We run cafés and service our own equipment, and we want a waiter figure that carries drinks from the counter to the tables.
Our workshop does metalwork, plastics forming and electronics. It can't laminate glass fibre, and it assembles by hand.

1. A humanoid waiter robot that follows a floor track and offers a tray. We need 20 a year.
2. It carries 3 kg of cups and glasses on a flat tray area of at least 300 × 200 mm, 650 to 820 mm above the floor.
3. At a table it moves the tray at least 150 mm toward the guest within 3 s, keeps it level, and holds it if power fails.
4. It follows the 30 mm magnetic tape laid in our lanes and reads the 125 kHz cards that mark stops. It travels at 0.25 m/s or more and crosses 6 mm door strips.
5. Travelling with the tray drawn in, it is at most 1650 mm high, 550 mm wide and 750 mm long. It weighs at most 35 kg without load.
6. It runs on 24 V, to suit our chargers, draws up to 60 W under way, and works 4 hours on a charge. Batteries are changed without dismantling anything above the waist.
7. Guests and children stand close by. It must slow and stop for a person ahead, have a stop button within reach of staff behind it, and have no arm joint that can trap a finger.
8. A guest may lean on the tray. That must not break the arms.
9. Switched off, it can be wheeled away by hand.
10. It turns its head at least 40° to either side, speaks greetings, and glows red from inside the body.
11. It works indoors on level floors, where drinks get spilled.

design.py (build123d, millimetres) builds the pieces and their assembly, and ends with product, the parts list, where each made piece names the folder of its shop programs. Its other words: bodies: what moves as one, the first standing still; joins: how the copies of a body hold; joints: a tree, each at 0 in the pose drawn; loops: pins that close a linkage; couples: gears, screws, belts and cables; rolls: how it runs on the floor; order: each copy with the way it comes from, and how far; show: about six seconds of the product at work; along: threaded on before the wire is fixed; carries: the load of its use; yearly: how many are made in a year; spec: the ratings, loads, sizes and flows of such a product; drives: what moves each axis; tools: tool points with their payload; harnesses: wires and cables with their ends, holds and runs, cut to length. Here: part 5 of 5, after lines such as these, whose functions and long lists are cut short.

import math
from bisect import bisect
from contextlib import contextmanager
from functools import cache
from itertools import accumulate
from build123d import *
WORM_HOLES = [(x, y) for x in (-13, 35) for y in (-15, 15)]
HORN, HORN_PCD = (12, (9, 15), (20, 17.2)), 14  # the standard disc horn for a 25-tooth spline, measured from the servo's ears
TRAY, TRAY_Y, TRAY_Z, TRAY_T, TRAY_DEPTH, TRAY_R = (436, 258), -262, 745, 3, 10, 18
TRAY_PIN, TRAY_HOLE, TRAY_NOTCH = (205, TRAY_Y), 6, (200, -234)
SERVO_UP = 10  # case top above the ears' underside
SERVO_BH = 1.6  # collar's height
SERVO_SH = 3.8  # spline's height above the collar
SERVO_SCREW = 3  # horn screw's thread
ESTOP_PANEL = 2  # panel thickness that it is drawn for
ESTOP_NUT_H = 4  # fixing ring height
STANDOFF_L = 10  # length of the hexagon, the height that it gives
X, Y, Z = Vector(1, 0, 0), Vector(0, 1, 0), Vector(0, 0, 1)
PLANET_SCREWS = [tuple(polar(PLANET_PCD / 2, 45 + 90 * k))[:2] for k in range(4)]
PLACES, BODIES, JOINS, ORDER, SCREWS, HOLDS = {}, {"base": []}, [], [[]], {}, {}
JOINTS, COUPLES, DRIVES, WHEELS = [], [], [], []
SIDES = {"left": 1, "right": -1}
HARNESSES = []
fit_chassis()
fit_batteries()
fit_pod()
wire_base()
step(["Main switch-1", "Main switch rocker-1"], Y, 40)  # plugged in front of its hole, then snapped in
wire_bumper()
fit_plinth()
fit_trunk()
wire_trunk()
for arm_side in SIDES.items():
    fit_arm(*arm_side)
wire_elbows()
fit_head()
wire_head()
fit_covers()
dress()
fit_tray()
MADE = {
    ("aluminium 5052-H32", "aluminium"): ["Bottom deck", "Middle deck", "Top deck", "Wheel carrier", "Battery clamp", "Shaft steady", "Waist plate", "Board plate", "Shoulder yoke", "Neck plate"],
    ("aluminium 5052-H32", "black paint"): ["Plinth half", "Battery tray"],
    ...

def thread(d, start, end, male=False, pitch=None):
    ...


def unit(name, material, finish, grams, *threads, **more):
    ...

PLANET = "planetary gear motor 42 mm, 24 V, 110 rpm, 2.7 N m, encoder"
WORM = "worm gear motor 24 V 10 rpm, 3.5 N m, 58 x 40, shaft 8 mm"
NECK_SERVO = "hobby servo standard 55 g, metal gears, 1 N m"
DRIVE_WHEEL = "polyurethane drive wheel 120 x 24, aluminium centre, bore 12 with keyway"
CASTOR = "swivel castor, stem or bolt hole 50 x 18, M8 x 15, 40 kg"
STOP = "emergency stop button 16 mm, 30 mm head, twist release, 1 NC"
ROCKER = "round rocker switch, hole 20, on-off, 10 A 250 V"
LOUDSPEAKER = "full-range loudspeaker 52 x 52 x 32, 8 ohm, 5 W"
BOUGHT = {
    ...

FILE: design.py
    "Bearing inner ring": {"bought": "BEARING 6001"},
    "Shoulder washer": unit("large washer ISO 7093 M6, 18 x 1.6", "steel", "zinc steel", 2.8),
    "Tongue washer": unit("large washer ISO 7093 M5, 15 x 1.2", "steel", "zinc steel", 1.5),
    "Battery pad": unit("self-adhesive foam pad 70 x 20 x 6", "foam", "black foam", 1),
    "Key": unit("parallel key DIN 6885 A 4 x 4 x 16", "steel C45", "steel", 1.9),
    "Circlip": unit("shaft circlip DIN 471 12 x 1, groove 11.5 x 1.1", "spring steel", "blackened steel", 0.5, flexible=True),
    "Flanged bush": unit("flanged plain bush 10 x 12 x 7, flange 18, plastic", "filled pa6 with solid lubricant", "dark grey plastic", 0.6),
    "Plain bush": unit("plain bush 10 x 13 x 4, plastic", "filled pa6 with solid lubricant", "dark grey plastic", 0.3),
    "Disc spring": unit("stack of 10 disc springs DIN 2093 12 x 4.2 x 0.6, five nested pairs in series", "spring steel", "blackened steel", 4.7),
    **{piece: unit(f"flexible H joining strip for 3 mm sheet, 8 wide, {length} long", "soft PVC", finish, 0.018 * length, flexible=True)
       for piece, length, finish in (("Skirt seam strip", 740, "black plastic"), ("Flank seam strip", 230, "white plastic"), ("Top seam strip", 78, "white plastic"))},
    "Board standoff": unit("male-female hexagon standoff M3 x 10 + 6, 5.5 across flats, brass", "brass", "brass", 2.2,
                           thread(3, (0, 0, -0.75), (0, 0, -6), True), thread(3, Z * STANDOFF_L, Z * (STANDOFF_L - 6))),
    "Deck grommet": unit("rubber grommet, hole 28, bore 22, sheet 4", "rubber", "black rubber", 3),
    "Tie mount": unit("self-adhesive cable tie mount 13 x 13", "pa6", "white plastic", 0.3),
    "Wheel motor gearbox": unit(PLANET, "steel and zinc", "steel", 350, *(thread(4, (x, y, 0), (x, y, -8)) for x, y in PLANET_SCREWS)),
    "Wheel motor": unit(PLANET, "zinc steel", "grey zinc steel", 352),
    "Wheel motor shaft": unit(PLANET, "steel C45", "steel", 11.8),
    "Worm motor gearbox": unit(WORM, "zinc alloy", "zinc alloy", 230, *(thread(4, (-x, y, 0), (-x, y, -6)) for x, y in WORM_HOLES)),
    "Worm motor": unit(WORM, "nickel steel", "nickel", 160),
    "Worm motor tags": unit(WORM, "brass", "brass", 0.22),
    "Worm motor shaft": unit(WORM, "steel", "steel", 18.7),
    "Servo case": unit(NECK_SERVO, "pa6, glass-filled", "black plastic", 53.8),
    "Servo lead": unit(NECK_SERVO, "copper wire in pvc", "red plastic", 0.2),
    "Servo output": unit(NECK_SERVO, "brass", "brass", 1.2, thread(SERVO_SCREW, Z * (SERVO_UP + SERVO_BH + SERVO_SH), Z * (SERVO_UP + SERVO_BH - 1))),
    "Servo horn": unit("servo disc horn, 25 teeth, 20 across, 4 x M3 on 14", "aluminium", "aluminium", 2,
                       *(thread(3, (s * HORN_PCD / 2, 0, HORN[2][1]), (s * HORN_PCD / 2, 0, HORN[1][1])) for s in (1, -1))),
    "Chain": unit("roller chain 04C-1, simplex, 126 pitches with its connecting link", "steel", "blackened steel", 111),
    "Wheel centre": unit(DRIVE_WHEEL, "aluminium", "aluminium", 230),
    "Tyre": unit(DRIVE_WHEEL, "polyurethane rubber", "dark grey rubber", 100),
    "Castor head": unit(CASTOR, "zinc steel", "zinc steel", 34, thread(8, (0, 0, 0), (0, 0, 15), True)),
    "Castor fork": unit(CASTOR, "zinc steel", "zinc steel", 57),
    "Castor wheel": unit(CASTOR, "rubber", "grey rubber", 32),
    "Battery": unit("sealed lead-acid battery 12 V 12 Ah, 151 x 98 x 95, 6.3 tabs", "ABS", "black plastic", 3750),
    "Fuse holder": unit("in-line mini blade fuse holder with leads and mounting ears, 7.5 A fuse, 32 V", "pa6", "black plastic", 9),
    "Brake resistor": unit("aluminium-cased braking resistor 22 ohm, rated 50 W, 70 x 30 x 12, with leads", "aluminium", "aluminium", 55),
    "Track sensor": unit("magnetic guide sensor, 140 wide, 12 V, serial output at logic level", "plastic", "blue plastic", 120),
    "Card reader": unit("RFID card reader 125 kHz, 5 V, serial output", "plastic", "black plastic", 30),
    "Rangefinder": unit("ultrasonic rangefinder module 40 kHz, 3.3 V", "FR4 and aluminium", "dark grey plastic", 9),
    "Angle sensor": unit("absolute magnetic angle sensor, on axis, reads through its flange, 3.3 V, PWM output", "plastic", "black plastic", 5),
    "Camera": unit("serial camera module, 14 mm barrel, 5 V", "plastic", "black plastic", 8),
    "Speaker frame": unit(LOUDSPEAKER, "zinc steel", "zinc steel", 67),
    "Speaker magnet": unit(LOUDSPEAKER, "hard ferrite", "black ferrite", 37),
    "Speaker cone": unit(LOUDSPEAKER, "paper", "black paper", 1.4, flexible=True),
    "Speaker terminals": unit(LOUDSPEAKER, "tinned brass on fibre board", "tin", 0.4),
    "Light ring": unit("red LED flex strip 12 V 5 W, 4 x 8, 1 m, self-adhesive", "PVC", "red plastic", 42),
    "Light bar": unit("red LED bar 12 V 2 W, 150 x 12, self-adhesive", "aluminium", "red plastic", 12),
    "Bumper": unit("self-adhesive safety edge switch 12 x 8, 710 long, normally closed, 24 V, with socket", "rubber EPDM", "black rubber", 65),
    "Main switch": unit(ROCKER, "pa6", "black plastic", 4.1),
    "Main switch rocker": unit(ROCKER, "pc", "red plastic", 1.6),
    "Stop button body": unit(STOP, "pa6", "black plastic", 5, thread(16, (0, 0, -9.5), (0, 0, -0.5), True, 1)),
    "Stop button head": unit(STOP, "pa6", "red plastic", 6),
    "Stop button nut": unit(STOP, "pa6", "grey plastic", 1.5, thread(16, (0, 0, 0.1 - ESTOP_PANEL - ESTOP_NUT_H), (0, 0, -ESTOP_PANEL), False, 1)),
    "Stop button contacts": unit(STOP, "pa6", "grey plastic", 5),
    "Cup": unit("coffee cup", "porcelain", "white ceramic", 75, prop=True),
    "Saucer": unit("saucer", "porcelain", "white ceramic", 95, prop=True),
    "Water glass": unit("small water glass", "glass", "clear", 50, prop=True),
}


def arms(shoulder, elbow):
    """Both arms move alike, as the tray lies on both."""
    return {f"{side} {name}": angle for side in SIDES for name, angle in (("shoulder", shoulder), ("elbow", elbow))}


product = {
    "name": "ADA track-guided waiter robot",
    "yearly": 20,
    "pieces": {**{piece: {"folder": piece.lower().replace(" ", "_"), "material": material, "finish": finish}
                  for (material, finish), pieces in MADE.items() for piece in pieces}, **BOUGHT},
    "bodies": BODIES,
    "joins": JOINS,
    "joints": JOINTS,
    "loops": [{"between": ["left forearm", "right forearm"], "at": [-TRAY_PIN[0], TRAY_PIN[1], TRAY_Z - TRAY_T / 2], "axis": [0, 0, 1]}],
    "couples": COUPLES,
    "drives": DRIVES,
    "rolls": {"along": [0, -1, 0], "wheels": WHEELS},
    # each arm bears half of this load: 7.1 N m at its elbow, and 10 N m at its shoulder when stretched out
    "tools": [{"on": "Tray-1", "at": [0, TRAY_Y, TRAY_Z - TRAY_DEPTH], "payload_kg": 3}],
    "carries": [{"on": ["Tray-1"], "newtons": 30}],
    "harnesses": HARNESSES,
    "order": ORDER[0],
    "show": [{"light": True, "seconds": 0.3},
             {"move": {"roll": 390}, "seconds": 1.4},
             {"move": {**arms(30, -30), "neck": 40}, "seconds": 2.5},
             {"move": {**arms(0, 0), "neck": -15}, "seconds": 2.5},
             {"move": {"neck": 0}, "seconds": 0.4}],
    "spec": {"size": [None, None, 1500], "grams": 30000, "volts": 24, "watts": 60, "run_hours": 4},  # 60 W under way, about 35 W over a shift
}
